**Background**

We supply equipment to machine builders, who fit it into their own carton-packing lines. They ask for a six-axis collaborative palletizing station: a robot arm on its own stand, with gripper and controls, that takes closed cartons from a conveyor in front and stacks them on a pallet at either side. People work next to it and change the pallets.

**Goals**

- Payload of 20 kg besides the gripper; reach of 1,780 mm from shoulder axis to tool face.
- Cartons of 360 x 425 x 410 mm, held by the top only, stacked four layers high on pallets of 1,200 x 1,200 x 150 mm.
- Eight cartons a minute.
- A carton stays held through an emergency stop or a power cut, and is set down safely if the air supply fails.
- A trapped person can be freed without drive power.
- A joint can be changed on site with hand tools.

**Constraints**

- 300 stations a year.
- Floor space of at most 1,250 mm wide and 2,100 mm deep, with no pallets in place.
- At most 500 kg; moved by forklift from the side.
- Supply: 230 V single phase, 16 A, and air at 6 bar.
- Tool face to ISO 9409-1-63-4-M6, as builders also fit their own grippers.
- Indoor packing halls, 5 to 35 °C, with carton dust and splashes; the arm to IP54.
- Safety to ISO 10218-1.

The maker has welding, machining, sheet-metal, printing, coating and assembly shops. Regular suppliers cover castings, forgings, plastics, rubber, extrusions, gears, springs, heat treatment and electronics.

## Design

### 1. How high must the shoulder stand?

The farthest carton centre on a pallet beside the base lies 1,390 mm sideways and 398 mm forward of the turning axis: 1,446 mm away. With the gripper below it, the wrist axis stands at 917 mm for the first layer and 2,148 mm for the fourth, plus 50 mm to clear.

Links of 880 and 800 mm reach 1,446 mm outward while the wrist is up to √(1,680² − 1,446²) = 855 mm above or below the shoulder. The shoulder may therefore stand anywhere from 1,343 to 1,772 mm. I set it at 1,384 mm on a fixed column. A lifting column would add a seventh drive for reach that the arm already has.

The column is a 200 x 200 x 8 mm steel box, 899 mm long. A moment of 1,250 N m tilts its top by ML/EI = 0.00014 rad, or 0.25 mm at full reach. The cabinet stands round the column and carries none of this.

### 2. Torque for a carton held straight out

The worst hold is a stretched arm with the carton level beyond the tool, its centre 0.56 m from the wrist axis. The carton alone asks 20 x 9.81 x 0.56 = 110 N m of the wrist, 267 of the elbow and 440 of the shoulder. Arm and gripper bring the estimates to those below.

| Axis | Needs, N m | Rated / peak | Brake at output |
|---|---|---|---|
| J1 base | about 940 x 4/9.81 = 383, swinging at 4 m/s² | 980 / 1,200 | 960 |
| J2 shoulder | 940 | 980 / 1,200 | 1,440 |
| J3 elbow | 395 | 400 / 550 | 840 |
| J4 forearm roll | about 140 | 335 / 460 | 700 |
| J5 wrist pitch | 128 | 135 / 180 | 256 |
| J6 tool roll | about 10, load 50 mm off centre | 135 / 180 | 256 |

Rated torque is motor torque times ratio times about 0.77: 8 x 160 x 0.77 = 986 N m at the shoulder. J4 has 100:1 where J3 has 120:1, because 210°/s through 120:1 would turn its input at 4,200 rpm, over the gear's 4,000.

J1's output bearing takes 1,550 N m of tilt against an estimated 1,250 if a brake closes at speed. J4's takes 660 against 395 held, J5's and J6's take 180 against about 130. What reaches them when a brake of 840, 700 or 256 N m closes at speed has to be worked out.

### 3. Three joint sizes for six axes

One size throughout would make each wrist joint about 17 kg heavier. One of them alone adds 17 x 9.81 x 1.68 = 280 N m at a shoulder with 40 to spare. Six sizes would double the patterns and moulds. Three sizes, used twice each, give 600 of each a year.

Each joint is a T-shaped housing with a hollow strain wave gear, frameless motor, brake, two encoders and drive board in line. The drive bolts to a web inside the housing. Hollows on both sides of that web need a core, so the housings are sand cast in A356 and milled at the openings and web. Caps are moulded in PC-ABS.

### 4. Links and seams

The upper arm is a 120 x 4 mm 6061 tube. At 1,200 N m it sees 29 MPa clear of its pin holes; the notches and the glue there still have to be worked out for fatigue. At 940 N m it bends by at most 0.003 rad, about 3 mm per metre beyond it; an 80 mm tube would bend 3.6 times as much. The forearm carries less and is 80 x 4 mm. Both are bonded and pinned to turned collars, which avoids a long casting for each link.

Where links meet, a spigot enters a sleeve and radial countersunk screws hold it. Axial bolts would need a flange outside the barrel. At the shoulder, twelve M6 screws share 1,200 N m of torque at 82.5 mm radius, 1.2 kN each; the same moment in bending puts 2.4 kN on the worst one. A rubber band covers them.

### 5. Cables inside, air outside

Two 48 V cores and a control lead run from board to board through the hollow shafts. A thin tube, fixed to each output, keeps them off the shaft that turns at motor speed. Its bushes leave 15 mm, and 9 mm at the wrist, too little for 10 and 8 mm air tubes as well. Those run outside in a 25 mm conduit.

The bare arm may turn ±360° on each axis. On the station, controller limits protect conduit and cabinet.

### 6. Holding a carton by its top

In a stop the carton sees 4.9 m/s² sideways, or 7.6 if the base brake closes. With friction of 0.5 and a factor of 2, the latter asks 2 x 20 x (9.81 + 7.6/0.5) = 1,000 N. Four large cups would be simpler, but if one leaks, a quarter of the grip is lost. I use 42 cups of 38 mm with flow restrictors, on two extruded bars: 42 x 590 mm² x 0.05 N/mm² = 1,240 N. The bars slide inward 28 mm each, until their end plates meet.

J1 has a milder brake, 6 N m instead of 9, to limit that sideways pull.

A normally open valve feeds the ejectors, so a power cut leaves the vacuum on. If air fails, a 10 l tank falling from 5.5 to 4 bar gives 15 l to two ejectors that use 3.5 l/s: 4.3 s, for a set-down planned in 3 s. A power cut may stop the hall's compressor too; the tank then empties and the carton falls. A 48 V buffer must drive the set-down, 3 s x 3 kW = 9 kJ at full pace, and needs room in the cabinet. With people close, the scanners named below must still let the arm set down slowly, and a larger tank and the buffer must last that long. That time has to be worked out with the scanners' slow speed; each second of it takes 3.5/1.5 = 2.3 l of tank.

### 7. Stopping, and freeing a person

Either stop button starts a 0.8 s ramp. For the stretched, loaded arm on its way down, that asks an estimated 1,150 N m of the shoulder, only 50 under its peak: too close for an estimate. If weighed parts ask more, the loaded tool must go slower. After 1 s a safety relay opens two contactors and the brakes' supply. A key switch lifts a chosen brake from a buffer battery. Collisions are sensed from motor current.

The 48 V supply gives 62 A, about 3 kW, so the controller plans moves within that.

Continuous rated torque would warm the wrist's skin by an estimated 39 K, to 74 °C in a 35 °C hall, and the shoulder's and elbow's by 27 and 26 K. A limit of 100 °C on the windings alone would allow that. The controller therefore also works out each joint's heat from its motor current and speed, gear friction included, and holds the skin to a rise of 15 K, or 50 °C, which a hand bears for a minute. For the wrist that means 50 x 15/39 = 19 W on average, for elbow and shoulder 44 and 52 W. It slows the cycle to keep to this, and leaves a long hold to the brakes. That is likely to cost pace: at eight a minute the shoulder may shed 52 x 7.5 = 390 J a carton, while at rated torque its gear alone loses 8 x 160 x 0.23 = 294 J in each radian it turns. The skin's temperature is to be measured.

### 8. A base that pallets locate against

A folded deck on two box-section spines carries the column. A front beam holds two telescoping pallet guides, each with 300 mm of travel. The deck's sides have fork openings at 900 mm centres. Four feet level the base, and slotted brackets take floor anchors.

### Making

- Sand cast and milled: housings.
- Turned and drilled: foot, collars, flanges, motor cans, heat sinks, stem; shafts also hardened and ground.
- Moulded: caps. Extruded: vacuum bars, seam bands.
- Laser cut, bent or sawn, then welded and powder coated: base, column, cabinet.
- Bought: gears in cases built to order, motors, brakes, encoders, bearings, seals, cups, ejectors, valves, switchgear.

### Assembly and service

1. Weld and coat base, column and cabinet; bolt in the column and tank, lower the cabinet over them.
2. Press magnets, bearings and wave generator onto each rotor shaft, with the front flange and its seal; stack the drive on its gear.
3. Lower the housing over the drive and screw through the web.
4. Add output flange and cable tube, then brake, encoders, heat sink and board; test the joint.
5. Join the arm from the foot outward, threading the harness at each seam.
6. Connect the harness, close the caps, fit gripper and conduit.

To change a joint, support the arm beyond it, open its cap and its neighbour's, disconnect the harness, roll back the bands and remove the seam screws. A magnet draws the locating pins.

### Check against the brief

- Payload 20 kg: not shown; by estimate the shoulder has 4 % spare at rated torque, the wrist 5 % and the elbow only 1 %. To be tested with weighed parts; a joint that falls short needs a stronger motor.
- Reach 1,780 mm: met to the rounded figure; 880 + 800 + 99.5 = 1,779.5 mm.
- Four layers on both pallets: reach met; paths within the controller's limits to be tested.
- Carton size: met; the cups cover 294 x 296 mm.
- Eight a minute: in doubt, with loaded tool speed held to 2 m/s and the joints' heat, gear friction included, limited. Time and heat along the real paths have to be worked out before release, then tested; too much heat calls for better cooling.
- Carton held in an emergency stop; freeing a person: provided for, to be tested.
- Carton held in a power cut, and set down if air fails: missed when air fails along with power or with people close; otherwise provided for, to be tested.
- Joint change with hand tools: provided for, to be tested.
- 300 a year: the processes suit it; capacity to be confirmed with suppliers.
- Floor space: met, 1,110 x 1,894 mm over brackets and pushed-in guides.
- Mass: not shown; about 440 kg by estimate leaves 60 for scanners, buffer and larger tank, and all is to be weighed with them. Fork openings: met, 240 x 70 mm each.
- Supply: not shown. The power supplies give out 62 x 48 + 150 = 3,126 W and 16 A bring 3,680, so efficiency times power factor must reach 0.85, which their makers have to confirm; air at 6 bar.
- Tool face: met in the nominal sizes of screws, recess, pin hole and outer diameter; the standard's fits must still go on the drawing. The wrist is 88 mm across, too wide for a gripper that fits round the standard's 80 mm rim, so the flange's last 8 mm are turned down to 80.
- IP54 and temperature: to be tested, once the gear cases' slip fits in the housings, the cabinet's doors and its gap round the pedestal plate have seals, and its open air slots a filter.
- Safety to ISO 10218-1, with people next to the arm: missed without the scanners named below; the rest to be tested.

Weak spots still open: the gear cases are special orders; the wrist gear reaches its 5,600 rpm input limit at full speed, so J5 and J6 must be held below 210°/s.

One more could hurt someone, and must change:

- Without torque sensors, contact forces need careful testing; from 2 m/s the 0.8 s ramp runs on for 0.8 m. The empty tool may go faster: J1's 120°/s at the cups, 1.78 + 0.26 m out, make 4.3 m/s, and 1.7 m. Safety scanners must slow or stop the arm as people approach. Their distances and slow speed have to be worked out, and places where full pallets don't hide a person from them; pallet changes will cost cycles.

Not yet in the model that follows, and all holding up release: scanners, 48 V buffer, larger tank, gear case and cabinet seals, and air filter.

design.py (build123d, millimetres) builds the pieces and their assembly, and ends with product, the parts list, where each made piece names the folder of its shop programs. Its other words: bodies: what moves as one, the first standing still; joins: how the copies of a body hold; joints: a tree, each at 0 in the pose drawn; after: joints that move first; holds_by: the pair that keeps a setting, or hand, or load; stops: copies that meet at the end of a range; couples: gears, screws, belts and cables; cables: drawn only; order: each copy with the way it comes from, and how far; show: about six seconds of the product at work; yearly: how many are made in a year; spec: the ratings, loads, sizes and flows of such a product; drives: what moves each axis; tools: tool points with their payload; unit: two parts of one bought reducer or screw. Part 1 of 5:

FILE: design.py
"""Six-axis collaborative palletizing station: 20 kg payload, 1,780 mm reach, twin vacuum bars.

J1 turns the arm, J2 and J3 lift it, J4 at the elbow rolls the forearm, J5 pitches the wrist, J6 turns the tool.
Every joint is one T-shaped housing. In its own frame z runs from the output face to the cap, and the branch points along +x.
"""

import math
from collections import defaultdict
from functools import cache
from types import SimpleNamespace as Sizes

from build123d import *


# ---------------------------------------------------------------- standard sizes
PITCH = {2: 0.4, 3: 0.5, 4: 0.7, 5: 0.8, 6: 1, 8: 1.25, 10: 1.5, 12: 1.75, 16: 2}
TAP_DRILL = {3: 2.5, 4: 3.3, 5: 4.2, 6: 5, 8: 6.8, 10: 8.5, 12: 10.2, 16: 14}
CLEARANCE = {2: 2.4, 3: 3.4, 4: 4.5, 5: 5.5, 6: 6.6, 8: 9, 10: 11, 12: 13.5}
CAP_HEAD = {2: 3.8, 3: 5.5, 4: 7, 5: 8.5, 6: 10, 8: 13, 10: 16, 12: 18}
HEX_KEY = {2: 1.5, 3: 2.5, 4: 3, 5: 4, 6: 5, 8: 6, 10: 8, 12: 10}
BUTTON_HEAD = {4: 7.6, 5: 9.5, 6: 10.5}
NUT = {5: (8, 4.7), 6: (10, 5.2), 12: (18, 10.8), 16: (24, 14.8)}  # across flats, height
CLINCH = {4: Sizes(d=7.9, h=2, shank=5.4), 6: Sizes(d=11, h=4, shank=8.7)}  # self-clinching nuts
SEALING_WASHER, WASHER_T = {3: 5.7, 4: 7.2}, 1  # bonded seals
HEAVY_WASHER = Sizes(bore=13, d=30, t=6)  # DIN 7349 for M12
CIRCLIP = {20: Sizes(t=1.2, groove=19, width=1.3, back=2.6, lug=4), 30: Sizes(t=1.5, groove=28.6, width=1.6, back=3.5, lug=5)}  # DIN 471
SNAP_RING = {37: Sizes(t=1.2, groove=37.8, width=1.3, back=1.5, gap=12), 55: Sizes(t=1.5, groove=56.2, width=1.6, back=2.3, gap=16)}  # type SB, for bores, without lugs
SUNK_HEAD = 2.24  # x d, ISO 10642
DRILL_POINT = 118
SLIP, HOUSING_SLIP, TIGHT, BEARING_TIGHT, BOND = 0.02, 0.04, 0.02, 0.006, 0.1  # on the radius
LEAD = 0.5  # lead-in chamfer

# ---------------------------------------------------------------- arm
UPPER_ARM, FOREARM = 880, 800
LIFT, DROP = 20, 61  # upper arm above level, forearm below level
SHOULDER_Z, MOUNT_Z = 1384, 1154
RUNNING_GAP = 1.5
CAP_SLANT, CAP_DRAFT, CAP_CROWN = 20, 1.5, 2
EGG_TIP, NOSE_SLOPE, BLEND, CAST_RADIUS, PAD_RADIUS = 0.85, 0.25, 4, 2.5, 2
GASKET, GASKET_FITTED = 2, 1.6  # rubber, on the vacuum bars
FOAM, FOAM_FITTED = 3, 2  # closed-cell foam, under the caps
BAND, BAND_STRETCH = 1.5, 0.85  # the recess of a seam band, and how much smaller in radius the band is made
BOARD, BOARD_HOLE = 1.6, {3: 3.2, 4: 4.3}
PILLAR_ANGLES, POST_ANGLES = (45, 135, 225, 315), (90, 210, 330)  # pillars carry board, rack and cap; posts carry the heat sink
BRAKE_ANGLES = (30, 150, 270)
PORTS = {"motor encoder": 240, "brake": 270, "output encoder": 300}  # read heads, leads and plugs
PHASE_ANGLES, THERMISTOR_ANGLE = {"U": 157, "V": 180, "W": 203}, 219
WRIST_FUSE, LEAD_FUSE = 20, 1.25  # A: the wrist's 48 V, and each 24 V rail of the control lead
TOOL_SPEED, STOP_RAMP, STOP_DELAY = 2, 0.8, 1  # m/s at most with a carton; seconds until the arm stands, and until its power is cut
DISC, AIR_GAP = 2, 0.1  # a brake's disc, and its play to each side
BEND, MATED = 3.05, 8  # a lead's bend radius, in diameters; the height of a signal plug in its socket
LEAD_WAY, PAD_SQUEEZE = 10, 0.5  # the holes that plugs pass through; how much thicker a gap pad is than its gap
SLOT_CORNER, SERVICE_LOOP = 4.5, 75  # of the slot for a motor's leads; how many degrees the harness's slack reaches round a motor can

# Rotor shaft, bearings, brake, encoders, board and harness, in two sizes. Radii, but for the leads; spring: fitted, flat and free height; lug: its length, and its height over the board;
# bush: bore, length, flange and its thickness; lead_slot, lead_slit: the widths of the ways for the motor's leads and for the others
LARGE = Sizes(
    name="Large", bearing="6907", bearing_size=(17.5, 27.5, 10), seal=(17, 26, 7), nose_seal=(14, 20, 7), spring=(1, 0.6, 2.5), lip=3,
    shaft_bore=12, cam_seat=15, rotor_seat=20.5, collar=22, brake_seat=16, ring_seat=15,
    tube=(8.5, 11), tube_bearing="6704", tube_bearing_size=(10, 13.5, 4), bush=(7.5, 9, 11.5, 1),
    brake=(23, 47, 22), brake_hub=38, brake_disc=30, brake_screw=(4, 30, 36),
    ring=(24, 7), track=2.5, ring_screw=(3, 4), head=(40, 18), head_screw=(3, 12, 33, 5.5),
    pillar=4, pillar_r=46, pillars=(38, 12, 8), stud=10, sink=Sizes(lid=6, skirt=12, screw=12), stand_off=3,
    board=(72, 14, 52), bridges=[(-20, 22.5), (-35, 0), (-20, -22.5)], gap_pad=(15, 22), rack=(1.5, 15, 21, 8),
    supply=(39, 7.5), phase_r=50, port_r=50, thermistor_r=56, tube_plug=(0, 31), branch_plug=(45, -21), input_plug=(-14, 51), outlet=(15, 38), lug=(16, 10),
    core=5.8, control=3, phase=4.2, signal=2, slot=17, lane=73, loop_r=76, lead_slot=20, lead_slit=8,
    grams=Sizes(bearing=(30, 45), tube_bearing=(2.5, 3.5), brake=(820, 20, 68), ring=35, head=9))
SMALL = Sizes(
    name="Small", bearing="6805", bearing_size=(12.5, 18.5, 7), seal=(12, 16, 4), nose_seal=(9, 13, 4), spring=(0.8, 0.4, 2), lip=2.2,
    shaft_bore=7.5, cam_seat=10, rotor_seat=14, collar=15, brake_seat=11, ring_seat=10,
    tube=(5, 7), tube_bearing="6701", tube_bearing_size=(6, 9, 4), bush=(4.5, 6.5, 7.5, 0.5),
    brake=(16, 31, 14), brake_hub=26, brake_disc=20, brake_screw=(3, 20, 24.5),
    ring=(15, 5), track=2, ring_screw=(2, 3), head=(26.5, 12), head_screw=(2, 10, 22.5, 3.5),
    pillar=3, pillar_r=28, pillars=(26, 8, 6), stud=8, sink=Sizes(lid=4.5, skirt=8, screw=10), stand_off=2.5,
    board=(42, 7, 35), bridges=[(-11.5, 13.5), (-24.5, 0), (-11.5, -13.5)], gap_pad=(8, 12), rack=(1, 9, 13, 6),
    supply=(23, 9), phase_r=34, port_r=34, thermistor_r=35.5, tube_plug=(3, 18), branch_plug=(29, -19.5), input_plug=(-4, 36.5), outlet=None, lug=(10, 7),
    core=2.9, control=2.6, phase=2.2, signal=1.5, slot=11, lane=43, loop_r=43, lead_slot=12, lead_slit=5,
    grams=Sizes(bearing=(9, 13), tube_bearing=(1.3, 1.8), brake=(200, 8, 19), ring=11, head=4))

SHOULDER = Sizes(
    name="Shoulder", kit=LARGE, barrel=95, bulge=22, seam=90, branch_z=96, branch=120.5, top=152, rim=82, edge=14, band=24,
    wall=6, front=14, web=20, pad=3, cap_wall=3, sleeve=6, seam_screw=(6, 16, 12), seam_pin=(5, 12),
    gear=50, ratio=160, gear_r=85, gear_end=78, pitch_r=63.5, cam=18, race=(71, 28), tilt=1550, pilot=(68, 5), cord=1.5,
    gear_screw=(8, 70, 75, 12), gear_pin=(6, 28, 6), out_screw=(10, 25, 53, 8), out_pilot=44, out_disc=12, out_hollow=62,
    flange=7, can_flange=7, can_r=65, stator=(37.5, 60, 48, 7), can_end=170, watts=2200, motor_torque=8, torque_constant=0.165, winding=0.016, brake_torque=9,
    rated=980, peak=1200, grams=Sizes(gear=(2730, 1730, 2570, 370, 1410), stator=2240, rotor=790))
ELBOW = Sizes(
    name="Elbow", kit=LARGE, barrel=85, bulge=18, seam=76, branch_z=84, branch=108.5, top=140, rim=68, edge=14, band=19,
    wall=5, front=12, web=17, pad=3, cap_wall=3, sleeve=5, seam_screw=(5, 16, 12), seam_pin=(4, 10),
    gear=40, ratio=120, gear_r=67.5, gear_end=64, pitch_r=51, cam=15, race=(50, 18), tilt=660, pilot=(54.5, 5), cord=1.5,
    gear_screw=(6, 60, 60, 12), gear_pin=(5, 24, 5), out_screw=(8, 20, 40, 8), out_pilot=33, out_disc=9, out_hollow=50,
    flange=7, can_flange=6, can_r=51.5, stator=(29.5, 47, 39, 7), can_end=146, watts=1300, motor_torque=4.3, torque_constant=0.15, winding=0.04, brake_torque=7,
    rated=400, peak=550, grams=Sizes(gear=(1640, 930, 800, 240, 740), stator=1150, rotor=320))
WRIST = Sizes(
    name="Wrist", kit=SMALL, barrel=51, bulge=9, seam=44, branch_z=54, branch=80.5, top=100, rim=38, edge=6, band=16,
    wall=4, front=9, web=13, pad=2.5, cap_wall=2.5, sleeve=3.5, seam_screw=(4, 10, 10), seam_pin=(3, 8),
    gear=25, ratio=160, gear_r=42.5, gear_end=45, pitch_r=32, cam=11, race=(30, 13), tilt=180, pilot=(34, 4), cord=1,
    gear_screw=(4, 45, 37.5, 12), gear_pin=(3, 16, 3), out_screw=(6, 16, 20.5, 8), out_pilot=14.5, out_disc=7, out_hollow=26.5,
    flange=5, can_flange=4, can_r=32.5, stator=(19.5, 30, 23, 4), can_end=98, watts=500, motor_torque=1.1, torque_constant=0.092, winding=0.16, brake_torque=1.6,
    rated=135, peak=180, grams=Sizes(gear=(480, 290, 220, 90, 210), stator=290, rotor=90))
JOINT_SIZES = (SHOULDER, ELBOW, WRIST)

for j in JOINT_SIZES:  # the stack along z, and the radii that follow from the sizes above
    k, j.reducer, j.brake = j.kit, j.name, j.name
    j.nose = max(j.seam + 1, j.gear_r + 5)
    j.socket, j.spigot = j.seam - BAND - j.sleeve, j.band - 2
    j.seam_thread, j.pin_depth = j.seam_screw[1] - j.sleeve + 0.3 + 2 * PITCH[j.seam_screw[0]], j.seam_pin[1] - j.sleeve + 0.8
    j.seam_sink = SUNK_HEAD * j.seam_screw[0] + 0.6
    j.branch_bore, j.gear_seat, j.web_bore = j.socket - 3.5, j.gear_r + 1, j.can_r + 0.5
    j.nose_seal_z = j.race[1] - 3 - k.nose_seal[2]
    j.shaft_z = j.nose_seal_z - 2
    j.seal_z = j.gear_end - j.pilot[1]
    j.cam_end = j.seal_z - 2
    j.cam_z = j.cam_end - j.cam
    j.bearing_z = j.seal_z + k.seal[2] + 2
    j.rotor_z = j.bearing_z + k.bearing_size[2]
    j.can_z = j.gear_end + j.flange
    j.web_z = j.can_z + j.can_flange
    j.web_end = j.web_z + j.web
    j.stator_seat, j.tube_z = j.stator[1] + BOND, -j.out_disc
    j.spring_z = j.can_end - k.lip - k.spring[0]
    j.wall_z = j.spring_z - k.bearing_size[2]
    j.stack_end = j.wall_z - 2 - j.stator[3]
    j.stack_z = j.stack_end - j.stator[2]
    j.brake_end = j.can_end + k.brake[2]
    j.shaft_end = j.brake_end + 0.5 + k.ring[1]
    j.ring_z = j.shaft_end + 1
    j.lid_z = j.can_end + k.pillars[0]
    j.lid_end = j.lid_z + k.sink.lid
    j.tube_end = j.lid_end + 0.5
    j.board_z = j.lid_end + k.stand_off
    j.rack_z = j.board_z + BOARD + k.pillars[1]
    j.boss_z = j.rack_z + k.rack[0] + k.pillars[2]
    j.cap_end = j.branch_z + j.top
# J1 is a shoulder joint with a milder brake: it holds no weight, and a carton stays on the cups when that brake closes at full speed
TURRET = Sizes(**vars(SHOULDER) | dict(brake="Base", brake_torque=6))
# J4 is an elbow joint with a quicker reducer: at 210 degrees a second its input stays under the 4,000 rpm of size 40
ROLL = Sizes(**vars(ELBOW) | dict(reducer="Roll", ratio=100, rated=335, peak=460))
CAP_FLOOR, CAP_SCREW, SPACER_THREAD = 2, 8, 8
OUT_PILOT = 2.5  # how far an output flange enters the reducer
PIN_PLAY, CLOCK_PLAY = 0.2, 0.1  # of a pin in a seam's sleeve or in a reducer; of the other pins where they are not pressed
GROMMET = Sizes(wall=2, lip=1.2, t=1.5)
BEARING_HUB = Sizes(wall=3, rim=2)  # of a front flange; the rim stands behind the snap ring

FOOT = Sizes(r=122.5, flange=20, bore=80, screw=10, circle=105, count=6, thread=17.5, dowel=8, dowel_at=(-10, 95), dowel_depth=12)  # 6 x M10 on 210 and an 8 dowel
FOOT.height = SHOULDER_Z - SHOULDER.branch_z - RUNNING_GAP - MOUNT_Z
UPPER_TUBE, FOREARM_TUBE, TUBE_WALL = 60, 40, 4
# Collars: outline and hollow as (radius, distance from the seam); plug: how far it goes into the tube. Hollows, plugs and pins
SHOULDER_COLLAR = Sizes(tube=UPPER_TUBE, outline=[(90, 16), (69, 32), (69, 74)], hollow=[(72, 14), (63, 23), (63, 56), (50, 69)], plug=70)
ELBOW_COLLAR = Sizes(tube=UPPER_TUBE, outline=[(76, 4), (66, 16), (66, 46)], hollow=[(58, 33), (50, 41)], plug=70)
ROOT_COLLAR = Sizes(tube=FOREARM_TUBE, outline=[(74, 48), (66, 58), (46, 70), (46, 76)], hollow=[(66, 44), (30, 66)], plug=70)
WRIST_COLLAR = Sizes(tube=FOREARM_TUBE, outline=[(44, 74)], hollow=[(32, 67), (30, 69)], plug=50)
PLUG = Sizes(gap=0.25, pin=(6, 10), count=6, at=12)  # the glue's gap takes up the drawn tube's scatter; the pins lie under the band clamps
UPPER_SPAN = UPPER_ARM - SHOULDER.branch - ELBOW.branch
FOREARM_SPAN = FOREARM - ELBOW.branch_z - RUNNING_GAP - WRIST.branch
for collar in (SHOULDER_COLLAR, ELBOW_COLLAR, ROOT_COLLAR, WRIST_COLLAR):
    collar.end, collar.plug_r, collar.bore = collar.outline[-1][1], collar.tube - TUBE_WALL - PLUG.gap, collar.hollow[-1][0]
UPPER_TUBE_LENGTH = UPPER_SPAN - SHOULDER_COLLAR.end - ELBOW_COLLAR.end
FOREARM_TUBE_LENGTH = FOREARM_SPAN - ROOT_COLLAR.end - WRIST_COLLAR.end
TOOL = Sizes(length=44, floor=15.5, rim=(40, 8), recess=(20, 6), screw=6, thread=10.5, circle=31.5, dowel=6, dowel_depth=7, plug=8, plug_pitch=1, plug_z=23)  # ISO 9409-1-63-4-M6; the socket: IEC 61076-2-104
CONDUIT, CONDUIT_OFFSET, STRAP = 25, 26, (12, 0.8)

# ---------------------------------------------------------------- gripper (z = 0 on the tool flange)
STEM = Sizes(r=17.5, bore=12.5, length=168, head=(40, 11), foot=(28, 10), pilot=4, head_blend=5, foot_blend=2.5, screw=5, circle=23)
STEM_PIN = Sizes(length=14, depth=7.4)  # it clocks the stem, and is shut in between two blind holes
SPLITTER = Sizes(w=30, d=28, h=25, y=49, screw=4, screws=10)  # joins the leads of both vacuum switches
BRIDGE = Sizes(w=272, d=130, t=6, bolt_y=49, slot=14, sink=11.5)
BAR = Sizes(w=116, h=48, length=280, x=88, shoulder=14, floor=6, wall=3.5, bore=9, bore_x=18, bore_z=30, slot_x=36, slot=(6.4, 2.5, 11, 11), nut=6.5,
            screws=[(51, 32), (52, 6)], screw=4, thread=12, port_y=126, port=8)
EJECTOR = Sizes(length=130, r=7.5, suction=100, seal=120, cord=2, relief=(20, 30))  # relief: the wider mouth of its bore
END_PLATE = Sizes(w=120, h=53, t=10, corner=7, notch=(56, 4), port=12, counterbore=(8, 4.4))
CUP = Sizes(d=38, h=36, thread=8, pitch=(40, 43), rows=(3, 7))
BAR_Z = -STEM.length - BRIDGE.t - BAR.h
CARTON = Sizes(w=360, d=425, h=410, wall=4, turn=-4, shift=-18, hand_hole=(28, 84, 13), hand_x=-85, rim=12, flap_gap=3)
PAYLOAD = 20

# ---------------------------------------------------------------- base and column
DECK = Sizes(w=740, y0=-610, y1=1000, z=190, under=70, t=6, radius=8, forks=(-280, 620), fork=(240, 70))
BEAM = Sizes(length=1070, w=160, h=120, wall=6, corner=9, cap=5, holes=[(458, 27), (514, 27), (458, -30)], hole=20, screw=6, vent=8, vent_at=(280, -30), plug_weld=12)
BEAM.y = DECK.y0 - BEAM.w / 2
OUTRIGGER = Sizes(length=500, w=120, h=80, wall=5, corner=8, out=5, cap=10, settings=(0, 100, 200, 300))
SPINE = Sizes(w=100, h=40, wall=4, corner=6, x=100)
RIB_T, RIB_Y = 8, (-420, -140, 480, 996)
PAD = Sizes(w=80, d=40, t=30, thread=16, engaged=22)  # carries a levelling foot, which goes 5 up or down
FEET = [(470, BEAM.y), ((DECK.w - PAD.w) / 2, DECK.y1 - PAD.d / 2)]
BRACKET = Sizes(w=100, t=8, radius=10, x=262, h=136, reach=62, bolt=12, bolts=27, bolt_z=104, slot=12)
REAR_BRACKET_X = 230
NUT_STRIP = Sizes(w=90, h=30, t=10)  # behind each bracket
SEAT = Sizes(w=300, t=20, bolt=12, bolts=128)
COLUMN = Sizes(w=200, wall=8, corner=12, plate=270, plate_t=25, gusset=(44, 160, 8), cable_hole=25, cable_z=520)
COLUMN.z0, COLUMN.z1 = DECK.z + 2 * SEAT.t, MOUNT_Z - COLUMN.plate_t

# ---------------------------------------------------------------- cabinet
CABINET = Sizes(w=400, y0=-370, y1=930, top=1150, knee=640, slope=30, t=2, radius=2, post=40, lip=26, screws=(-250, 60, 400, 800))
CABINET.rear_z = CABINET.top - (CABINET.y1 - CABINET.knee) * math.tan(math.radians(CABINET.slope))
DOOR = Sizes(y0=-305, y1=875, z0=245, z1=1098, seam=255, gap=3, lap=15, mullion=(30, 10), rib=(25, 3, 700), hinges=(283, 655, 1030), earth=(45, 470), tie=(7.5, 500))
HINGE = Sizes(w=40, h=50, t=8, knuckle=6, pin=2.5, base=(14, 28), screws=(24, 14), base_screws=8, threads=(7, 9.5))  # both doors swing on one pin
LATCH_PLAY = 0.4  # of cams and barbs behind painted sheet
LOCKS = {"front": [(-268, 425), (-268, 900)], "rear": [(838, 400), (838, 875)]}
PULLS, PULL = {"front": (-254, 668), "rear": (824, 645)}, (30, 96)
PANEL_HOLE, PANEL_SCREW = 22.3, 4  # holes for IEC 60947-5-1 pilot devices
RATING_PLATE = (160, 124, 960)
BUTTON_AT, BLANKS_AT = (-39, 841), [(39, 841), (-39, 781), (39, 781)]
REGULATOR_AT, BULKHEAD_AT, VALVES_AT = (-5, 684), (120, 529), (153, 310)
TANK = Sizes(r=80, h=590, wall=2, y=-262, plate=8, skirt=40, screws=(30, 55), boss=3, port=12, inlet=450, outlet=280, check=24)  # 10 litres
UNION_AT, UNION_WAY = Vector(-76, -415, 552), Vector(0.7, -0.1, -0.7)  # in the supply hose
HATCH = Sizes(w=214, h=240, z=358, edge=10, t=1.5)
CABLE_BOX = Sizes(w=176, d=136, h=56.5, y=-210, t=1.5, screws=55)
BEACON_AT, CONDUIT_AT = (120, 360), (-60, 190)
SCREEN = Sizes(w=260, h=180, at=120, buttons=275)  # on the slope
STOP_AT, RESET_AT, RELEASE_AT, *KEYS_AT = [(x, SCREEN.buttons) for x in (-130, -60, 155, 0, 50, 100)]
FAN_AT, SWITCH_AT, MAINS_AT, FAN = (0, 420), (110, 880), (-150, 260), 116  # on the rear
RACK = Sizes(y0=310, y1=860, z0=300, z1=960, depth=22, t=2.5, earth=(790, 600))  # mounting panel
# Switchgear: width, height, depth, grams, and the (y, z) of each copy
GEAR = {"Drive supply": (178, 278, 64, 4000, (430, 480)), "Controller": (200, 150, 60, 1300, (440, 800)), "Logic supply": (97, 159, 30, 480, (660, 440)),
        "Breaker": (36, 90, 70, 240, (750, 440)), "Mains terminals": (62, 60, 45, 150, (820, 440)), "Contactor": (70, 90, 90, 620, (680, 780), (590, 780)),
        "Drive breaker": (36, 90, 70, 240, (780, 780)), "Braking chopper": (100, 130, 80, 1100, (590, 630)), "Safety relay": (108, 90, 72, 350, (715, 630)),
        "Buffer battery": (200, 70, 90, 2300, (670, 900)), "Fuse terminals": (60, 60, 60, 130, (815, 890))}

UP = (Align.CENTER, Align.CENTER, Align.MIN)
DOWN = (Align.CENTER, Align.CENTER, Align.MAX)
X, Y, Z = Vector(1, 0, 0), Vector(0, 1, 0), Vector(0, 0, 1)


# ================================================================ features
def chamfered(points):
    """A polygon whose corners (a, b, c) are broken by c."""
    out = []
    for before, point, after in zip([points[-1], *points], points, [*points[1:], points[0]]):
        corner = Vector(*point[:2])
        if len(point) == 2:
            out.append(point)
        else:
            out += [tuple(corner + (Vector(*other[:2]) - corner).normalized() * point[2])[:2] for other in (before, after)]
    return out


def outline(points, plane=Plane.XY):
    """A polygon whose corners (a, b, r) are rounded by r."""
    with BuildSketch(plane) as sketch:
        with BuildLine():
            Polyline(*[p[:2] for p in points], close=True)
        make_face()
        for a, b, radius in (p for p in points if len(p) == 3):
            fillet(sketch.vertices().sort_by_distance((a, b, 0))[0], radius)
    return sketch.sketch


def turned(points, mode=Mode.ADD):
    """Revolves a half section (radius, z) about z."""
    return revolve(outline(chamfered(points), Plane.XZ), Axis.Z, mode=mode)


def ring(inner, outer, z0, z1, mode=Mode.ADD):
    return turned([(inner, z0), (outer, z0), (outer, z1), (inner, z1)], mode)


def folded(path, t, radius, plane):
    """The section of a bent sheet: path is one face, and the metal lies to its left."""
    points = [Vector(*p) for p in path]
    ways = [(b - a).normalized() for a, b in zip(points, points[1:])]
    near, far = [], []
    for point, a, b in zip(points, [ways[0], *ways], [*ways, ways[-1]]):
        left = Z.cross(a + b) * (t / (1 + a.dot(b)))
        turn = a.cross(b).Z
        radii = [(), ()] if abs(turn) < 1e-6 else [(radius + t,), (radius,)][::1 if turn > 0 else -1]
        near.append((point.X, point.Y, *radii[0]))
        far.append((point.X + left.X, point.Y + left.Y, *radii[1]))
    return outline(near + far[::-1], plane)


@cache
def drill_shape(steps):
    with BuildPart() as shape:
        turned(list(steps))
    return shape.part


def holes(places, d, depth, head=None, sunk=None, blind=False):
    """Drilled holes down the z of each place; head: (diameter, depth) of a counterbore; sunk: diameter of a 90 degree countersink."""
    r, top = d / 2, 0.5
    mouth = [(head[0] / 2, top), (head[0] / 2, -head[1]), (r, -head[1])] if head else [(sunk / 2 + top, top), (r, r - sunk / 2)] if sunk else [(r, top)]
    tip = r / math.tan(math.radians(DRILL_POINT / 2)) * blind
    with Locations(*places):
        add(drill_shape(((0, top), *mouth, (r, -depth), (0, -depth - tip))), mode=Mode.SUBTRACT)


def tapped(places, d, depth):
    """Blind threads, drilled two pitches deeper."""
    holes(places, TAP_DRILL[d], depth + 2 * PITCH[d], head=(d, depth), blind=True)


def spaced(count, start=0):
    return [start + 360 * n / count for n in range(count)]


def circle(radius, z, angles, down=False):
    """Places on a bolt circle, looking up or down."""
    return [Rot(0, 0, a) * Pos(radius, 0, z) * Rot(180 * down, 0, 0) for a in angles]


def radial(radius, z, angles):
    """Places round a cylinder, looking outward."""
    return [Rot(0, 0, a) * Pos(radius, 0, z) * Rot(0, 90, 0) for a in angles]


def facing(origin, way, across=None):
    return Plane(origin=origin, z_dir=way, x_dir=across).location


def mirrored(points):
    return [(side * a, *rest) for side in (1, -1) for a, *rest in points]


def corners(a, b):
    return [(a, b), (-a, b), (-a, -b), (a, -b)]


def prism(flats, z0, z1, mode=Mode.ADD):
    """A hexagon about z."""
    with BuildSketch(Plane.XY.offset(z0)) as sketch:
        RegularPolygon(flats / 2, 6, major_radius=False)
    return extrude(sketch.sketch, z1 - z0, mode=mode)


def slab(w, d, z0, z1, corner=0, at=(0, 0), mode=Mode.ADD, plane=Plane.XY):
    """A rectangle with round corners, from z0 to z1 above a plane."""
    with BuildSketch(plane.offset(z0)) as sketch:
        with Locations(at):
            RectangleRounded(w, d, corner) if corner else Rectangle(w, d)
    return extrude(sketch.sketch, z1 - z0, mode=mode)


# ================================================================ seams: a spigot in a sleeve, radial screws and a pin under a band
# The pin only clocks the seam. The band keeps it in, and a magnet draws it out when a joint is changed.
# A seam's frame stands on the sleeve's end, with the sleeve below it.
def branch_seam(j):
    return facing((j.branch, 0, j.branch_z), X, Z)


def seam_screws(j, radius, z=0):
    count = j.seam_screw[2]
    return radial(radius, z - j.spigot / 2, spaced(count, 180 / count))


def seam_pin(j, radius, z=0):
    return radial(radius, z - j.spigot / 2, [0])


def sleeve_holes(j, seam=Location()):
    d, skin = j.seam_screw[0], j.seam - BAND
    holes([seam * p for p in seam_screws(j, skin)], CLEARANCE[d], j.sleeve + 1, sunk=j.seam_sink)
    holes([seam * p for p in seam_pin(j, skin)], j.seam_pin[0] + PIN_PLAY, j.sleeve + 1)


def spigot_holes(j, z=0, wall=None):
    """A spigot's threads, blind or through a wall, and its pin hole."""
    if wall:
        holes(seam_screws(j, j.socket, z), j.seam_screw[0], wall + 1)
    else:
        tapped(seam_screws(j, j.socket, z), j.seam_screw[0], j.seam_thread)
    holes(seam_pin(j, j.socket, z), j.seam_pin[0] + SLIP, j.pin_depth, blind=True)


def sleeve_section(j, bore):
    """From the band's shoulder over the sleeve's end to the bore below the socket."""
    return [(j.seam - BAND, -j.band), (j.seam - BAND, 0), (j.socket, 0, LEAD), (j.socket, -j.spigot), (bore, -j.spigot)]


@cache
def seam_band(size):
    """It is stretched over the seam screws, and lies between two shoulders."""
    j = SIZE[size]
    with BuildPart() as band:
        ring(j.seam - BAND - BAND_STRETCH, j.seam, 0, j.band - 0.2)
    return band.part


SIZE = {j.name: j for j in (*JOINT_SIZES, LARGE, SMALL)}


# ================================================================ housings and caps
def egg(j, inset=0, z=0, plane=Plane.XY, stretch=1):
    """A barrel's outline: round toward the branch, swelling into an egg away from it."""
    tip = EGG_TIP * j.barrel
    back = j.bulge + j.barrel - tip
    flank = (back ** 2 - (j.barrel - tip) ** 2) / (2 * (j.barrel - tip))
    r, small, way = j.barrel - inset, tip - inset, Vector(-back, flank).normalized()
    meet = Vector(-back, 0) + way * small
    middle = Vector(0, -flank) + (way + Y).normalized() * (r + flank)
    arcs = [[(0, -r), (r, 0), (0, r)], [(0, r), (middle.X, middle.Y), (meet.X, meet.Y)],
            [(meet.X, meet.Y), (-back - small, 0), (meet.X, -meet.Y)], [(meet.X, -meet.Y), (middle.X, -middle.Y), (0, -r)]]
    with BuildSketch(plane.offset(z)) as sketch:
        with BuildLine():
            for arc in arcs:
                ThreePointArc(*[(x * stretch, y) for x, y in arc])
        make_face()
    return sketch.sketch


def rim_plane(j):
    slant = math.radians(CAP_SLANT)
    return Plane(origin=(0, 0, j.branch_z + j.rim), x_dir=(math.cos(slant), 0, math.sin(slant)), z_dir=(-math.sin(slant), 0, math.cos(slant)))


def nose_cone(j, z):
    """All that lies behind a barrel's sloping front."""
    far = 2 * j.barrel
    return [(0, z), (j.nose, z), (far, z + (far - j.nose) * NOSE_SLOPE), (far, 2 * j.cap_end), (0, 2 * j.cap_end)]


@cache
def housing_outside(size):
    """Barrel and branch, before the rim is cut."""
    j = SIZE[size]
    with BuildPart() as body:
        extrude(egg(j, z=-1), j.cap_end + 1)
        turned(nose_cone(j, 0), Mode.INTERSECT)
        with Locations(branch_seam(j)):
            Cylinder(j.seam, j.branch, align=DOWN)
        fillet(body.edges().filter_by(GeomType.BSPLINE).sort_by(Axis.X)[-1], BLEND)
    return body.part


@cache
def housing_room(size, stock=0):
    """What the core forms: the barrel's and the branch's hollow, round the web that the drive is screwed to"""
    j = SIZE[size]
    with BuildPart() as room:
        extrude(egg(j, j.wall, j.front), j.web_z + j.pad - j.front)
        extrude(egg(j, j.wall, j.web_end - j.pad), j.cap_end)
        fillet(room.edges().filter_by_position(Axis.Z, 0, j.cap_end).filter_by(GeomType.CIRCLE), CAST_RADIUS)
        with Locations(branch_seam(j) * Pos(0, 0, 40)):
            Cylinder(j.branch_bore, j.branch + 40, align=DOWN)
        extrude(egg(j, j.wall / 2, j.web_z + j.pad), j.web - 2 * j.pad, mode=Mode.SUBTRACT)
        pad = j.gear_r - 1
        for face, way in ((j.web_z, 1), (j.web_end, -1)):  # the raised seats of the motor can and of the screws' heads
            top, root = face - way * stock, face + way * j.pad
            revolve(outline([(0, top), (pad, top), (pad, root, PAD_RADIUS), (pad + 3, root), (pad + 3, root + way), (0, root + way)], Plane.XZ), Axis.Z, mode=Mode.SUBTRACT)
        ring(0, j.web_bore - stock, j.front + 1, j.web_end + stock + 1)
        slab(j.barrel, j.kit.slot, j.web_z - stock - 1, j.web_end + stock + 1, at=(j.barrel / 2, 0))  # the harness's way
    return room.part


def gear_screws(j, z):
    _, _, radius, count = j.gear_screw
    return circle(radius, z, spaced(count, 180 / count))


def gear_pin(j, z):
    """It clocks reducer, front flange and motor can to the housing."""
    return circle(j.gear_screw[2], z, [180])


def clamped_holes(j, z, depth, pin=CLOCK_PLAY):
    """In a ring that the gear screws pass; z is its rear face."""
    holes(gear_screws(j, z), CLEARANCE[j.gear_screw[0]], depth + 0.5)
    holes(gear_pin(j, z), j.gear_pin[0] + pin, depth + 0.5)


@cache
def housing(size):
    j = SIZE[size]
    with BuildPart() as body:
        add(housing_outside(size))
        split(bisect_by=rim_plane(j), keep=Keep.BOTTOM)
        add(housing_room(size), mode=Mode.SUBTRACT)
        turned([(0, 0), (j.gear_seat + LEAD, 0), (j.gear_seat, LEAD), (j.gear_seat, j.front + 1), (0, j.front + 1)], Mode.SUBTRACT)
        with Locations(branch_seam(j)):
            add(drill_shape(((0, 1), (j.seam + 1, 1), (j.seam + 1, -j.band), *sleeve_section(j, 0))), mode=Mode.SUBTRACT)
        sleeve_holes(j, branch_seam(j))
        clamped_holes(j, j.web_end, j.web)
    return body.part


def cap_foot(j):
    """The height of the cap's lowest point."""
    return j.branch_z + j.rim - (j.barrel + j.bulge) * math.tan(math.radians(CAP_SLANT))


@cache
def cap_skin(size, wall=0):
    """A cap's outer body or, with a wall, its room: drafted side, wide chamfer, raised oval."""
    j = SIZE[size]
    foot, deck = cap_foot(j) - 2 - wall, j.cap_end - CAP_CROWN - wall
    lean = math.tan(math.radians(CAP_DRAFT))
    with BuildPart() as body:
        extrude(egg(j, wall - (2 + wall) * lean, foot), deck - foot, taper=CAP_DRAFT)
        chamfer(body.edges().group_by(Axis.Z)[-1], j.edge - 0.6 * wall)
        fillet(body.edges().filter_by_position(Axis.Z, deck - j.edge - 1, deck + 1).filter_by(GeomType.CIRCLE), max(0.6 * j.edge - wall, 1))
        extrude(egg(j, (deck - foot) * lean + 1.4 * j.edge + wall / 2, deck), CAP_CROWN, taper=45)
    return body.part


def pillars(k, z):
    return circle(k.pillar_r, z, PILLAR_ANGLES)


@cache
def cap_details(size):
    """A screw boss, and the well that it is cored by"""
    j = SIZE[size]
    d, seat = j.kit.pillar, j.boss_z + CAP_FLOOR
    well, lean, ceiling = CAP_HEAD[d] / 2 + 0.4, 0.3, j.cap_end - j.cap_wall
    with BuildPart() as boss:
        revolve(outline([(0, j.boss_z), (well + 1.8, j.boss_z), (well + 1.8 + lean, ceiling, 0.8), (well + 3.5, ceiling), (well + 3.5, ceiling + 1), (0, ceiling + 1)], Plane.XZ), Axis.Z)
    with BuildPart() as core:
        turned([(0, j.boss_z), (CLEARANCE[d] / 2, j.boss_z), (CLEARANCE[d] / 2 + 0.05, seat), (well, seat), (well + lean, j.cap_end + 1), (0, j.cap_end + 1)])
    return boss.part, core.part


@cache
def cap(size):
    j = SIZE[size]
    boss, well = cap_details(size)
    with BuildPart() as body:
        add(cap_skin(size))
        add(cap_skin(size, j.cap_wall), mode=Mode.SUBTRACT)
        split(bisect_by=rim_plane(j).offset(FOAM_FITTED), keep=Keep.TOP)
        with Locations(*pillars(j.kit, 0)):
            add(boss)
            add(well, mode=Mode.SUBTRACT)
    return body.part


@cache
def cap_gasket(size):
    j, stretch = SIZE[size], 1 / math.cos(math.radians(CAP_SLANT))
    with BuildPart() as gasket:
        extrude(egg(j, 0.3, stretch=stretch), FOAM)
        extrude(egg(j, j.wall + 0.5, stretch=stretch), FOAM, mode=Mode.SUBTRACT)
    return gasket.part


# ================================================================ the drive's made pieces
def out_screws(j, z):
    _, _, radius, count = j.out_screw
    return circle(radius, z, spaced(count), down=True)


def output_flange_section(j):
    seat, end, rim = j.kit.tube_bearing_size[0], -RUNNING_GAP - j.spigot, j.socket - HOUSING_SLIP
    return [(seat, -j.out_disc, 1), (j.out_hollow, -j.out_disc), (j.out_hollow, end), (rim, end, 1), (rim, -RUNNING_GAP, LEAD), (j.race[0] - 1, -RUNNING_GAP),
            (j.race[0] - 1, 0), (j.out_pilot - SLIP, 0), (j.out_pilot - SLIP, OUT_PILOT, LEAD), (seat, OUT_PILOT, 0.3)]


@cache
def output_flange(size):
    j = SIZE[size]
    with BuildPart() as flange:
        turned(output_flange_section(j))
        holes(out_screws(j, -j.out_disc), CLEARANCE[j.out_screw[0]], j.out_disc + 0.5)
        spigot_holes(j, -RUNNING_GAP)
    return flange.part


def cable_tube_section(j):
    """It touches nothing that turns at the motor's speed. One turned end is pressed into the output flange, the other takes the code ring and a ball bearing."""
    (bore, outer), seat = j.kit.tube, j.kit.tube_bearing_size[0]
    return [(bore, j.tube_z, 0.4), (seat + TIGHT, j.tube_z, 0.3), (seat + TIGHT, OUT_PILOT), (outer, OUT_PILOT), (outer, j.ring_z),
            (seat - SLIP, j.ring_z), (seat - SLIP, j.tube_end, 0.3), (bore, j.tube_end, 0.4)]


@cache
def cable_tube(size):
    with BuildPart() as tube:
        turned(cable_tube_section(SIZE[size]))
    return tube.part


def tube_mouths(j):
    return Pos(0, 0, j.tube_z) * Rot(180, 0, 0), Pos(0, 0, j.tube_end)


def o_ring_groove(j):
    """Root radius, start and width of the groove in the front flange's pilot."""
    width = {1.5: 2, 1: 1.5}[j.cord]
    return j.pilot[0] - 0.8 * j.cord, j.seal_z + (j.pilot[1] - width) / 2, width


def snap_ring_groove(j):
    """Root radius, start and width of the groove behind the front bearing."""
    clip = SNAP_RING[2 * j.kit.bearing_size[1]]
    return clip.groove / 2, j.rotor_z + clip.t - clip.width, clip.width


def front_flange_section(j):
    """Its bearing lies between a shoulder and a snap ring, and takes the wave generator's thrust both ways."""
    k = j.kit
    (inner, outer, _), pilot, step = k.bearing_size, j.pilot[0] - SLIP, j.stator_seat - SLIP
    root, groove, width = o_ring_groove(j)
    recess, near, wide = snap_ring_groove(j)
    web, hub, far = outer - 0.28 * (outer - inner), outer + BEARING_HUB.wall, near + wide
    return [(k.seal[1], j.seal_z, LEAD), (pilot, j.seal_z, 0.4), (pilot, groove), (root, groove), (root, groove + width), (pilot, groove + width), (pilot, j.gear_end),
            (j.gear_r, j.gear_end, LEAD), (j.gear_r, j.can_z, LEAD), (step, j.can_z), (step, j.can_z + 3, LEAD), (hub, j.can_z + 3), (hub, far + BEARING_HUB.rim),
            (outer, far + BEARING_HUB.rim, LEAD), (outer, far), (recess, far), (recess, near), (outer, near),
            (outer, j.bearing_z), (web, j.bearing_z), (web, j.seal_z + k.seal[2]), (k.seal[1], j.seal_z + k.seal[2])]


@cache
def front_flange(size):
    j = SIZE[size]
    with BuildPart() as flange:
        turned(front_flange_section(j))
        clamped_holes(j, j.can_z, j.flange, pin=-TIGHT)
    return flange.part


def motor_can_section(j):
    """The stator is bonded in: when warm, aluminium would let a press fit go."""
    k, seat = j.kit, j.stator_seat
    inner, outer, _ = k.bearing_size
    lip = max(outer - 0.45 * (outer - inner), k.bearing_size[0] + 2)
    return [(seat, j.can_z, LEAD), (j.gear_r, j.can_z, LEAD), (j.gear_r, j.web_z, LEAD), (j.can_r, j.web_z), (j.can_r, j.can_end, LEAD), (lip, j.can_end),
            (lip, j.can_end - k.lip), (outer, j.can_end - k.lip), (outer, j.wall_z, LEAD), (seat - 1, j.wall_z), (seat - 1, j.stack_end), (seat, j.stack_end)]


def lead_root(j):
    """Radius and height at which the motor's leads leave its end turns, side by side and along the axis."""
    return j.stator[1] - 4 - j.kit.phase / 2, j.stack_end + j.stator[3]


def lead_slot(j):
    """Inner face and floor of the slot in the can's end wall, which is open to the rear and to the outside.
    The leads stand straight in it, inside the can's outline, while the drive passes the housing's web."""
    return lead_root(j)[0] - j.kit.phase / 2 - 2, j.wall_z - 1


def posts(k, z):
    return circle(k.pillar_r, z, POST_ANGLES)


def brake_screws(k, z):
    return circle(k.brake_screw[2], z, BRAKE_ANGLES)


@cache
def motor_can(size):
    j = SIZE[size]
    k = j.kit
    with BuildPart() as can:
        turned(motor_can_section(j))
        clamped_holes(j, j.web_z, j.can_flange)
        tapped(posts(k, j.can_end), k.pillar, SPACER_THREAD)
        holes(brake_screws(k, j.can_end), k.brake_screw[0], j.can_end - j.wall_z + 0.5)
        inner, floor = lead_slot(j)
        slab(j.can_r, k.lead_slot, floor, j.can_end, SLOT_CORNER, (-inner - j.can_r / 2, 0), Mode.SUBTRACT)
    return can.part


def circlip_groove(j):
    """Root radius, start and width of the groove in front of the wave generator."""
    clip = CIRCLIP[2 * j.kit.cam_seat]
    return clip.groove / 2, j.cam_z - clip.width, clip.width


def rotor_shaft_section(j):
    """It steps down toward both ends, so that each ring and seal meets only its own seat. The nose reaches the seal in the output ring."""
    k, (root, groove, _) = j.kit, circlip_groove(j)
    nose, track, journal = k.nose_seal[0], k.seal[0], k.bearing_size[0] + BEARING_TIGHT
    land, cam, magnets, hub, code = k.cam_seat - BOND, k.cam_seat + TIGHT, k.rotor_seat + TIGHT, k.brake_seat + TIGHT, k.ring_seat - SLIP
    return [(k.shaft_bore, j.shaft_z, 0.3), (nose, j.shaft_z, 0.7), (nose, groove - 3), (land, groove - 3, LEAD), (land, groove), (root, groove), (root, j.cam_z),
            (cam, j.cam_z), (cam, j.cam_end), (track, j.cam_end, 0.8), (track, j.bearing_z - 1.5), (journal, j.bearing_z - 0.5), (journal, j.rotor_z),
            (k.collar, j.rotor_z), (k.collar, j.stack_z), (magnets, j.stack_z), (magnets, j.wall_z, 0.4), (journal, j.wall_z), (journal, j.can_end + 2, 0.4),
            (hub, j.can_end + 2), (hub, j.shaft_end - k.ring[1], 0.3), (code, j.shaft_end - k.ring[1]), (code, j.shaft_end, 0.3), (k.shaft_bore, j.shaft_end, 0.3)]


@cache
def rotor_shaft(size):
    with BuildPart() as shaft:
        turned(rotor_shaft_section(SIZE[size]))
    return shaft.part


SINK_WALL, SINK_PLAY, SINK_NOTCH = 2, 0.05, 8  # the notch for the motor's leads ends so far above the can


def heat_sink_section(j):
    """A cup over brake and encoders. Its skirt slips over the motor can on thermal paste: that centres the cable tube's bearing, and leads the board's heat to the housing."""
    k, inner, outer, rim = j.kit, j.can_r + SINK_PLAY, j.can_r + SINK_WALL, j.can_end - j.kit.sink.skirt
    _, seat, width = k.tube_bearing_size
    seat, lip = seat - BEARING_TIGHT, seat - 1
    return [(inner, rim, LEAD), (outer, rim, 0.3), (outer, j.lid_end, 1), (seat, j.lid_end, 0.3), (seat, j.tube_end - width), (lip, j.tube_end - width), (lip, j.lid_z), (inner, j.lid_z)]


def lead_heights(j):
    """Where the leads of brake and read heads start."""
    return {port: j.can_end + 6 if port == "brake" else j.brake_end + 3 for port in PORTS}


def lead_ways(j):
    return [radial(j.can_r + SINK_WALL, z, [PORTS[port]])[0] for port, z in lead_heights(j).items()]


def sink_notches(j):
    """Angle, width and end of each notch in the heat sink's skirt."""
    return [(180, j.kit.lead_slot, j.can_end + SINK_NOTCH), *[(PORTS[port], j.kit.lead_slit, z - LEAD_WAY / 4) for port, z in lead_heights(j).items()]]


def post_sink(k):
    return SUNK_HEAD * k.pillar + 0.3


@cache
def heat_sink(size):
    """Every lead's way is open to the rim, so that the cup slides on past the leads. The slit grommets go in afterwards."""
    j = SIZE[size]
    k, rim = j.kit, j.can_end - j.kit.sink.skirt
    with BuildPart() as cup:
        turned(heat_sink_section(j))
        holes(posts(k, j.lid_end), CLEARANCE[k.pillar], k.sink.lid + 0.5, sunk=post_sink(k))
        holes(pillars(k, j.lid_end), k.pillar, k.sink.lid + 0.5)
        holes(lead_ways(j), LEAD_WAY, SINK_WALL + 1)
        for angle, width, end in sink_notches(j):
            slab(4 * SINK_WALL, width, rim, end, 0, (j.can_r, 0), Mode.SUBTRACT, Plane.XY.rotated((0, 0, angle)))
    return cup.part


@cache
def drive_board(size):
    k = SIZE[size]
    radius, bore, flat = k.board
    with BuildPart() as board:
        ring(bore, radius, 0, BOARD)
        split(bisect_by=Plane.YZ.offset(flat), keep=Keep.BOTTOM)
        holes(pillars(k, BOARD), BOARD_HOLE[k.pillar], BOARD)
    return board.part


@cache
def wire_rack(size):
    k = SIZE[size]
    t, bore, hub, spoke = k.rack
    with BuildPart() as rack:
        with BuildSketch() as plan:
            Circle(hub)
            for angle in PILLAR_ANGLES[:2]:
                SlotCenterToCenter(2 * k.pillar_r, spoke + 2, rotation=angle)
            fillet(plan.vertices().filter_by(lambda v: abs(Vector(v).length - hub) < 0.01 and abs(v.Y) > 0.01), 2)
            Circle(bore, mode=Mode.SUBTRACT)
            for angle in PILLAR_ANGLES:  # for the cable ties
                with Locations(Rot(0, 0, angle) * Pos((hub + k.pillar_r) / 2 - 1, 0)):
                    SlotOverall(0.45 * (k.pillar_r - hub), 3, mode=Mode.SUBTRACT)
        extrude(amount=t)
        holes(pillars(k, t), CLEARANCE[k.pillar], t)
    return rack.part


# ================================================================ the drive's bought pieces
# Each reducer is a catalogue cup gear set (170, 135 and 85 across) in a bearing case that its maker builds to order, as the catalogue's own cases are too wide for these barrels.
# The crossed roller races (148, 104 and 63 across) bear "tilt", in N m: at J1 that is more than the shoulder's motor or brake puts on it. Teeth and rollers are left out
def gear_thread(j):
    """How deep the gear screws' threads go into the bearing case."""
    d, length = j.gear_screw[:2]
    return length - (j.web_end - j.cam_z) + 2 * PITCH[d]


def race_line(j, gap):
    """The crossed rollers' track, from the front to the back."""
    r, width = j.race[0] + gap, j.race[1]
    return [(r, 1), (r, 0.3 * width), (r + 0.2 * width, 0.5 * width), (r, 0.7 * width), (r, width)]


@cache
def bearing_case(size):
    j = SIZE[size]
    (d, _, radius, _), width, seat = j.gear_screw, j.race[1], j.gear_seat - HOUSING_SLIP
    inner, outer = radius - 0.9 * d, radius + 0.9 * d
    with BuildPart() as case:
        turned([*race_line(j, 0.05)[:-1], (j.race[0] + 0.05, width + 0.5), (inner, width + 0.5), (inner, j.cam_z), (outer, j.cam_z), (outer, width + 3), (seat, width), (seat, 1, LEAD)])
        holes(gear_screws(j, j.cam_z), d, gear_thread(j))
    return case.part


@cache
def circular_spline(size):
    j = SIZE[size]
    teeth = j.pitch_r + 0.05
    with BuildPart() as spline:
        turned([(teeth, j.cam_z), (j.gear_r, j.cam_z), (j.gear_r, j.gear_end, LEAD), (j.pilot[0], j.gear_end, LEAD), (j.pilot[0], j.seal_z - 0.5), (teeth, j.seal_z - 0.5)])
        clamped_holes(j, j.gear_end, j.gear_end - j.cam_z, pin=PIN_PLAY)
    return spline.part


def out_thread(j):
    return j.out_screw[1] - j.out_disc + 2


@cache
def output_ring(size):
    j = SIZE[size]
    nose, seat, width = j.kit.nose_seal
    floor = j.nose_seal_z + width
    with BuildPart() as inner:
        turned([(nose + 2, floor), (seat, floor), (seat, j.nose_seal_z, LEAD), (j.out_pilot, j.nose_seal_z), (j.out_pilot, 0, LEAD), (j.race[0], 0), *race_line(j, 0)[1:], (nose + 2, j.race[1])])
        holes(out_screws(j, 0), j.out_screw[0], out_thread(j))
    return inner.part


@cache
def flexspline(size):
    j = SIZE[size]
    bore, z, boss = j.kit.nose_seal[0] + 2, j.race[1], 0.62 * j.pitch_r
    with BuildPart() as cup:
        turned([(bore, z), (boss, z), (boss, z + 3), (j.pitch_r, z + 3, 1), (j.pitch_r, j.cam_end), (j.pitch_r - 1, j.cam_end), (j.pitch_r - 1, z + 4, 0.5), (boss, z + 4), (boss, z + 6), (bore, z + 6)])
    return cup.part


@cache
def wave_generator(size):
    j = SIZE[size]
    z, r, hub = j.cam_z, j.pitch_r - 1.05, j.kit.cam_seat
    with BuildPart() as cam:
        turned([(hub, z), (hub + 5, z), (hub + 5, z + 0.3 * j.cam), (0.72 * r, z + 0.3 * j.cam), (0.72 * r, z), (r, z, LEAD), (r, j.cam_end), (hub, j.cam_end, LEAD)])
    return cam.part


@cache
def circlip(shaft):
    clip = CIRCLIP[shaft]
    inner = clip.groove / 2
    with BuildPart() as spring:
        with BuildSketch():
            with Locations((-0.3 * clip.back, 0)):
                Circle(inner + 0.7 * clip.back)
            with Locations((inner, 0)):
                RectangleRounded(2 * clip.lug, 2 * clip.lug + 2, 1)
                Rectangle(3 * clip.lug, 2, mode=Mode.SUBTRACT)
            with Locations(*[(inner + clip.lug / 2, side * (1 + clip.lug / 2)) for side in (1, -1)]):
                Circle(1, mode=Mode.SUBTRACT)
            Circle(inner, mode=Mode.SUBTRACT)
        extrude(amount=-clip.t)
    return spring.part


@cache
def snap_ring(bore):
    clip = SNAP_RING[bore]
    outer = clip.groove / 2
    with BuildPart() as spring:
        ring(outer - clip.back, outer, 0, clip.t)
        slab(outer, clip.gap, 0, clip.t, at=(outer, 0), mode=Mode.SUBTRACT)
    return spring.part


@cache
def stator(size):
    j = SIZE[size]
    bore, outer, _, turns = j.stator
    with BuildPart() as wound:
        ring(bore, outer, j.stack_z, j.stack_end)
        chamfer(wound.edges().filter_by(GeomType.CIRCLE).group_by(SortBy.RADIUS)[-1], 0.4)
        turned([(bore + 3.5, j.stack_z - turns, 1.5), (outer - 2.5, j.stack_z - turns, 1.5), (outer - 2.5, j.stack_end + turns, 1.5), (bore + 3.5, j.stack_end + turns, 1.5)])
    return wound.part


@cache
def rotor(size):
    j = SIZE[size]
    with BuildPart() as magnets:
        turned([(j.kit.rotor_seat, j.stack_z, LEAD), (j.stator[0] - 0.6, j.stack_z), (j.stator[0] - 0.6, j.stack_end), (j.kit.rotor_seat, j.stack_end)])
    return magnets.part


@cache
def bearing_ring(size, outside):
    inner, outer, width = size
    land, gap = 0.32 * (outer - inner), 0.03 if outside else -0.03
    face, back, seal = (outer, outer - land, inner + land + 0.3) if outside else (inner, inner + land, inner + land)
    balls = [(seal, 0.3 * width - gap), (outer - land + gap, 0.3 * width - gap)]
    half = [(face, 0, 0.3), (back, 0), *[(back, 0.6), (seal, 0.6)] * outside, *balls]
    with BuildPart() as race:
        turned(half + [(r, width - z, *lead) for r, z, *lead in half[::-1]])
    return race.part

@cache
def shaft_seal(size):
    """Its open side, at z = 0, faces the grease."""
    track, outer, width = size
    lip = track - 0.3
    with BuildPart() as seal:
        turned([(lip, 1), (lip + 1.5, 1), (lip + 1.5, width - 1.5), (outer - 1.5, width - 1.5), (outer - 1.5, 0), (outer + 0.15, 0), (outer + 0.15, width, LEAD), (lip + 0.9, width), (lip, 2)])
    return seal.part


@cache
def wave_spring(size):
    """It preloads the rear bearing, which floats in the can."""
    k = SIZE[size]
    inner, outer, _ = k.bearing_size
    with BuildPart() as spring:
        ring(outer - 0.32 * (outer - inner), outer - 0.4, 0, k.spring[0])
    return spring.part


@cache
def o_ring(size):
    j = SIZE[size]
    with BuildPart() as seal:
        Torus(o_ring_groove(j)[0] + j.cord / 2, j.cord / 2)
    return seal.part


def head_screws(k, z):
    _, _, radius, apart = k.head_screw
    return [Pos(radius, side * apart, z) for side in (1, -1)]


def head_pad(k):
    """How thick a read head is under its screws."""
    return k.head_screw[1] - 2 * k.head_screw[0]


def disc_z(k):
    return 0.65 * k.brake[2]


def head_places(k, z):
    return [Rot(0, 0, PORTS[f"{which} encoder"]) * Pos(0, 0, z) for which in ("motor", "output")]


@cache
def brake_body(size):
    k = SIZE[size]
    (bore, outer, length), low, high = k.brake, disc_z(k) - AIR_GAP, disc_z(k) + DISC + AIR_GAP
    with BuildPart() as brake:
        turned([(bore, 0), (outer, 0, LEAD), (outer, length, LEAD), (bore, length), (bore, high), (k.brake_disc + 0.5, high), (k.brake_disc + 0.5, low), (bore, low)])
        notch = CAP_HEAD[k.pillar] + 2.5
        for angle in POST_ANGLES:
            slab(2 * notch, notch, 0, length, notch / 2 - 0.1, (k.pillar_r + notch / 2, 0), Mode.SUBTRACT, Plane.XY.rotated((0, 0, angle)))
        holes(brake_screws(k, length), CLEARANCE[k.brake_screw[0]], length)
        holes([place * p for place in head_places(k, length) for p in head_screws(k, 0)], k.head_screw[0], 2 * k.head_screw[0] + 1)
    return brake.part


@cache
def brake_disc(size):
    """It slides on its hub's hexagon, so the rotor's end play never presses it on the brake."""
    k = SIZE[size]
    with BuildPart() as friction:
        ring(0, k.brake_disc, disc_z(k), disc_z(k) + DISC)
        prism(k.brake_hub + 2 * HOUSING_SLIP, 0, k.brake[2], Mode.SUBTRACT)
    return friction.part


@cache
def brake_hub(size):
    k = SIZE[size]
    top, corner = k.brake[2] - 0.5, k.brake_hub / math.sqrt(3)
    with BuildPart() as hub:
        turned([(k.brake_seat, 2, 0.3), (corner + 0.1, 2), (corner + 0.1, top, 1), (k.brake_seat, top)])
        prism(k.brake_hub, 0, top, Mode.INTERSECT)
    return hub.part


def ring_seat(k, output):
    """The radius that a code ring fits."""
    return k.tube_bearing_size[0] if output else k.ring_seat


def ring_screw(k, output):
    """The set screw in a code ring's hub, with its tip on the shaft."""
    d, length = k.ring_screw
    return radial(ring_seat(k, output) - SLIP + length, d / 2 + 0.7, [180])[0]


@cache
def code_ring(size, output):
    k = SIZE[size]
    bore, (outer, width) = ring_seat(k, output), k.ring
    hub = bore + k.ring_screw[1]
    with BuildPart() as code:
        turned([(bore, 0, 0.3), (hub, 0), (hub, width - k.track), (outer, width - k.track), (outer, width), (bore, width)])
        holes([ring_screw(k, output)], k.ring_screw[0], k.ring_screw[1] + 1)
    return code.part


@cache
def read_head(size, output):
    k = SIZE[size]
    near, (far, width), high = k.ring[0] + 0.5, k.head, 0.5 + k.ring[1] + (1 + k.ring[1]) * output
    with BuildPart() as head:
        slab(far - near, width, 0, head_pad(k), 1, ((near + far) / 2, 0))
        slab(2.5, width - 4, 0, high, at=(near + 1.25, 0))
        holes(head_screws(k, head_pad(k)), CLEARANCE[k.head_screw[0]], head_pad(k))
    return head.part


def pillar_thread(length):
    return min(7, length - 0.5)


@cache
def pillar(d, length, stud=6):
    """A hexagonal spacer with a stud below and a thread above."""
    with BuildPart() as spacer:
        prism(CAP_HEAD[d], 0, length)
        ring(0, d / 2, -stud, 0)
        holes([Pos(0, 0, length)], d, pillar_thread(length))
    return spacer.part


@cache
def stand_off(size):
    k = SIZE[size]
    with BuildPart() as sleeve:
        ring(BOARD_HOLE[k.pillar] / 2, k.pillar, 0, k.stand_off)
    return sleeve.part


@cache
def gap_pad(size):
    k = SIZE[size]
    with BuildPart() as pad:
        slab(*k.gap_pad, 0, k.stand_off + PAD_SQUEEZE)
    return pad.part


@cache
def tube_bush(size):
    """It lines a mouth of the cable tube, where the harness twists."""
    k = SIZE[size]
    (bore, length, flange, t), seat = k.bush, k.tube[0] + TIGHT
    with BuildPart() as bush:
        turned([(bore, t, 0.8 * t), (flange, t), (flange, 0), (seat, 0), (seat, t - length, 0.3), (bore, t - length)])
    return bush.part
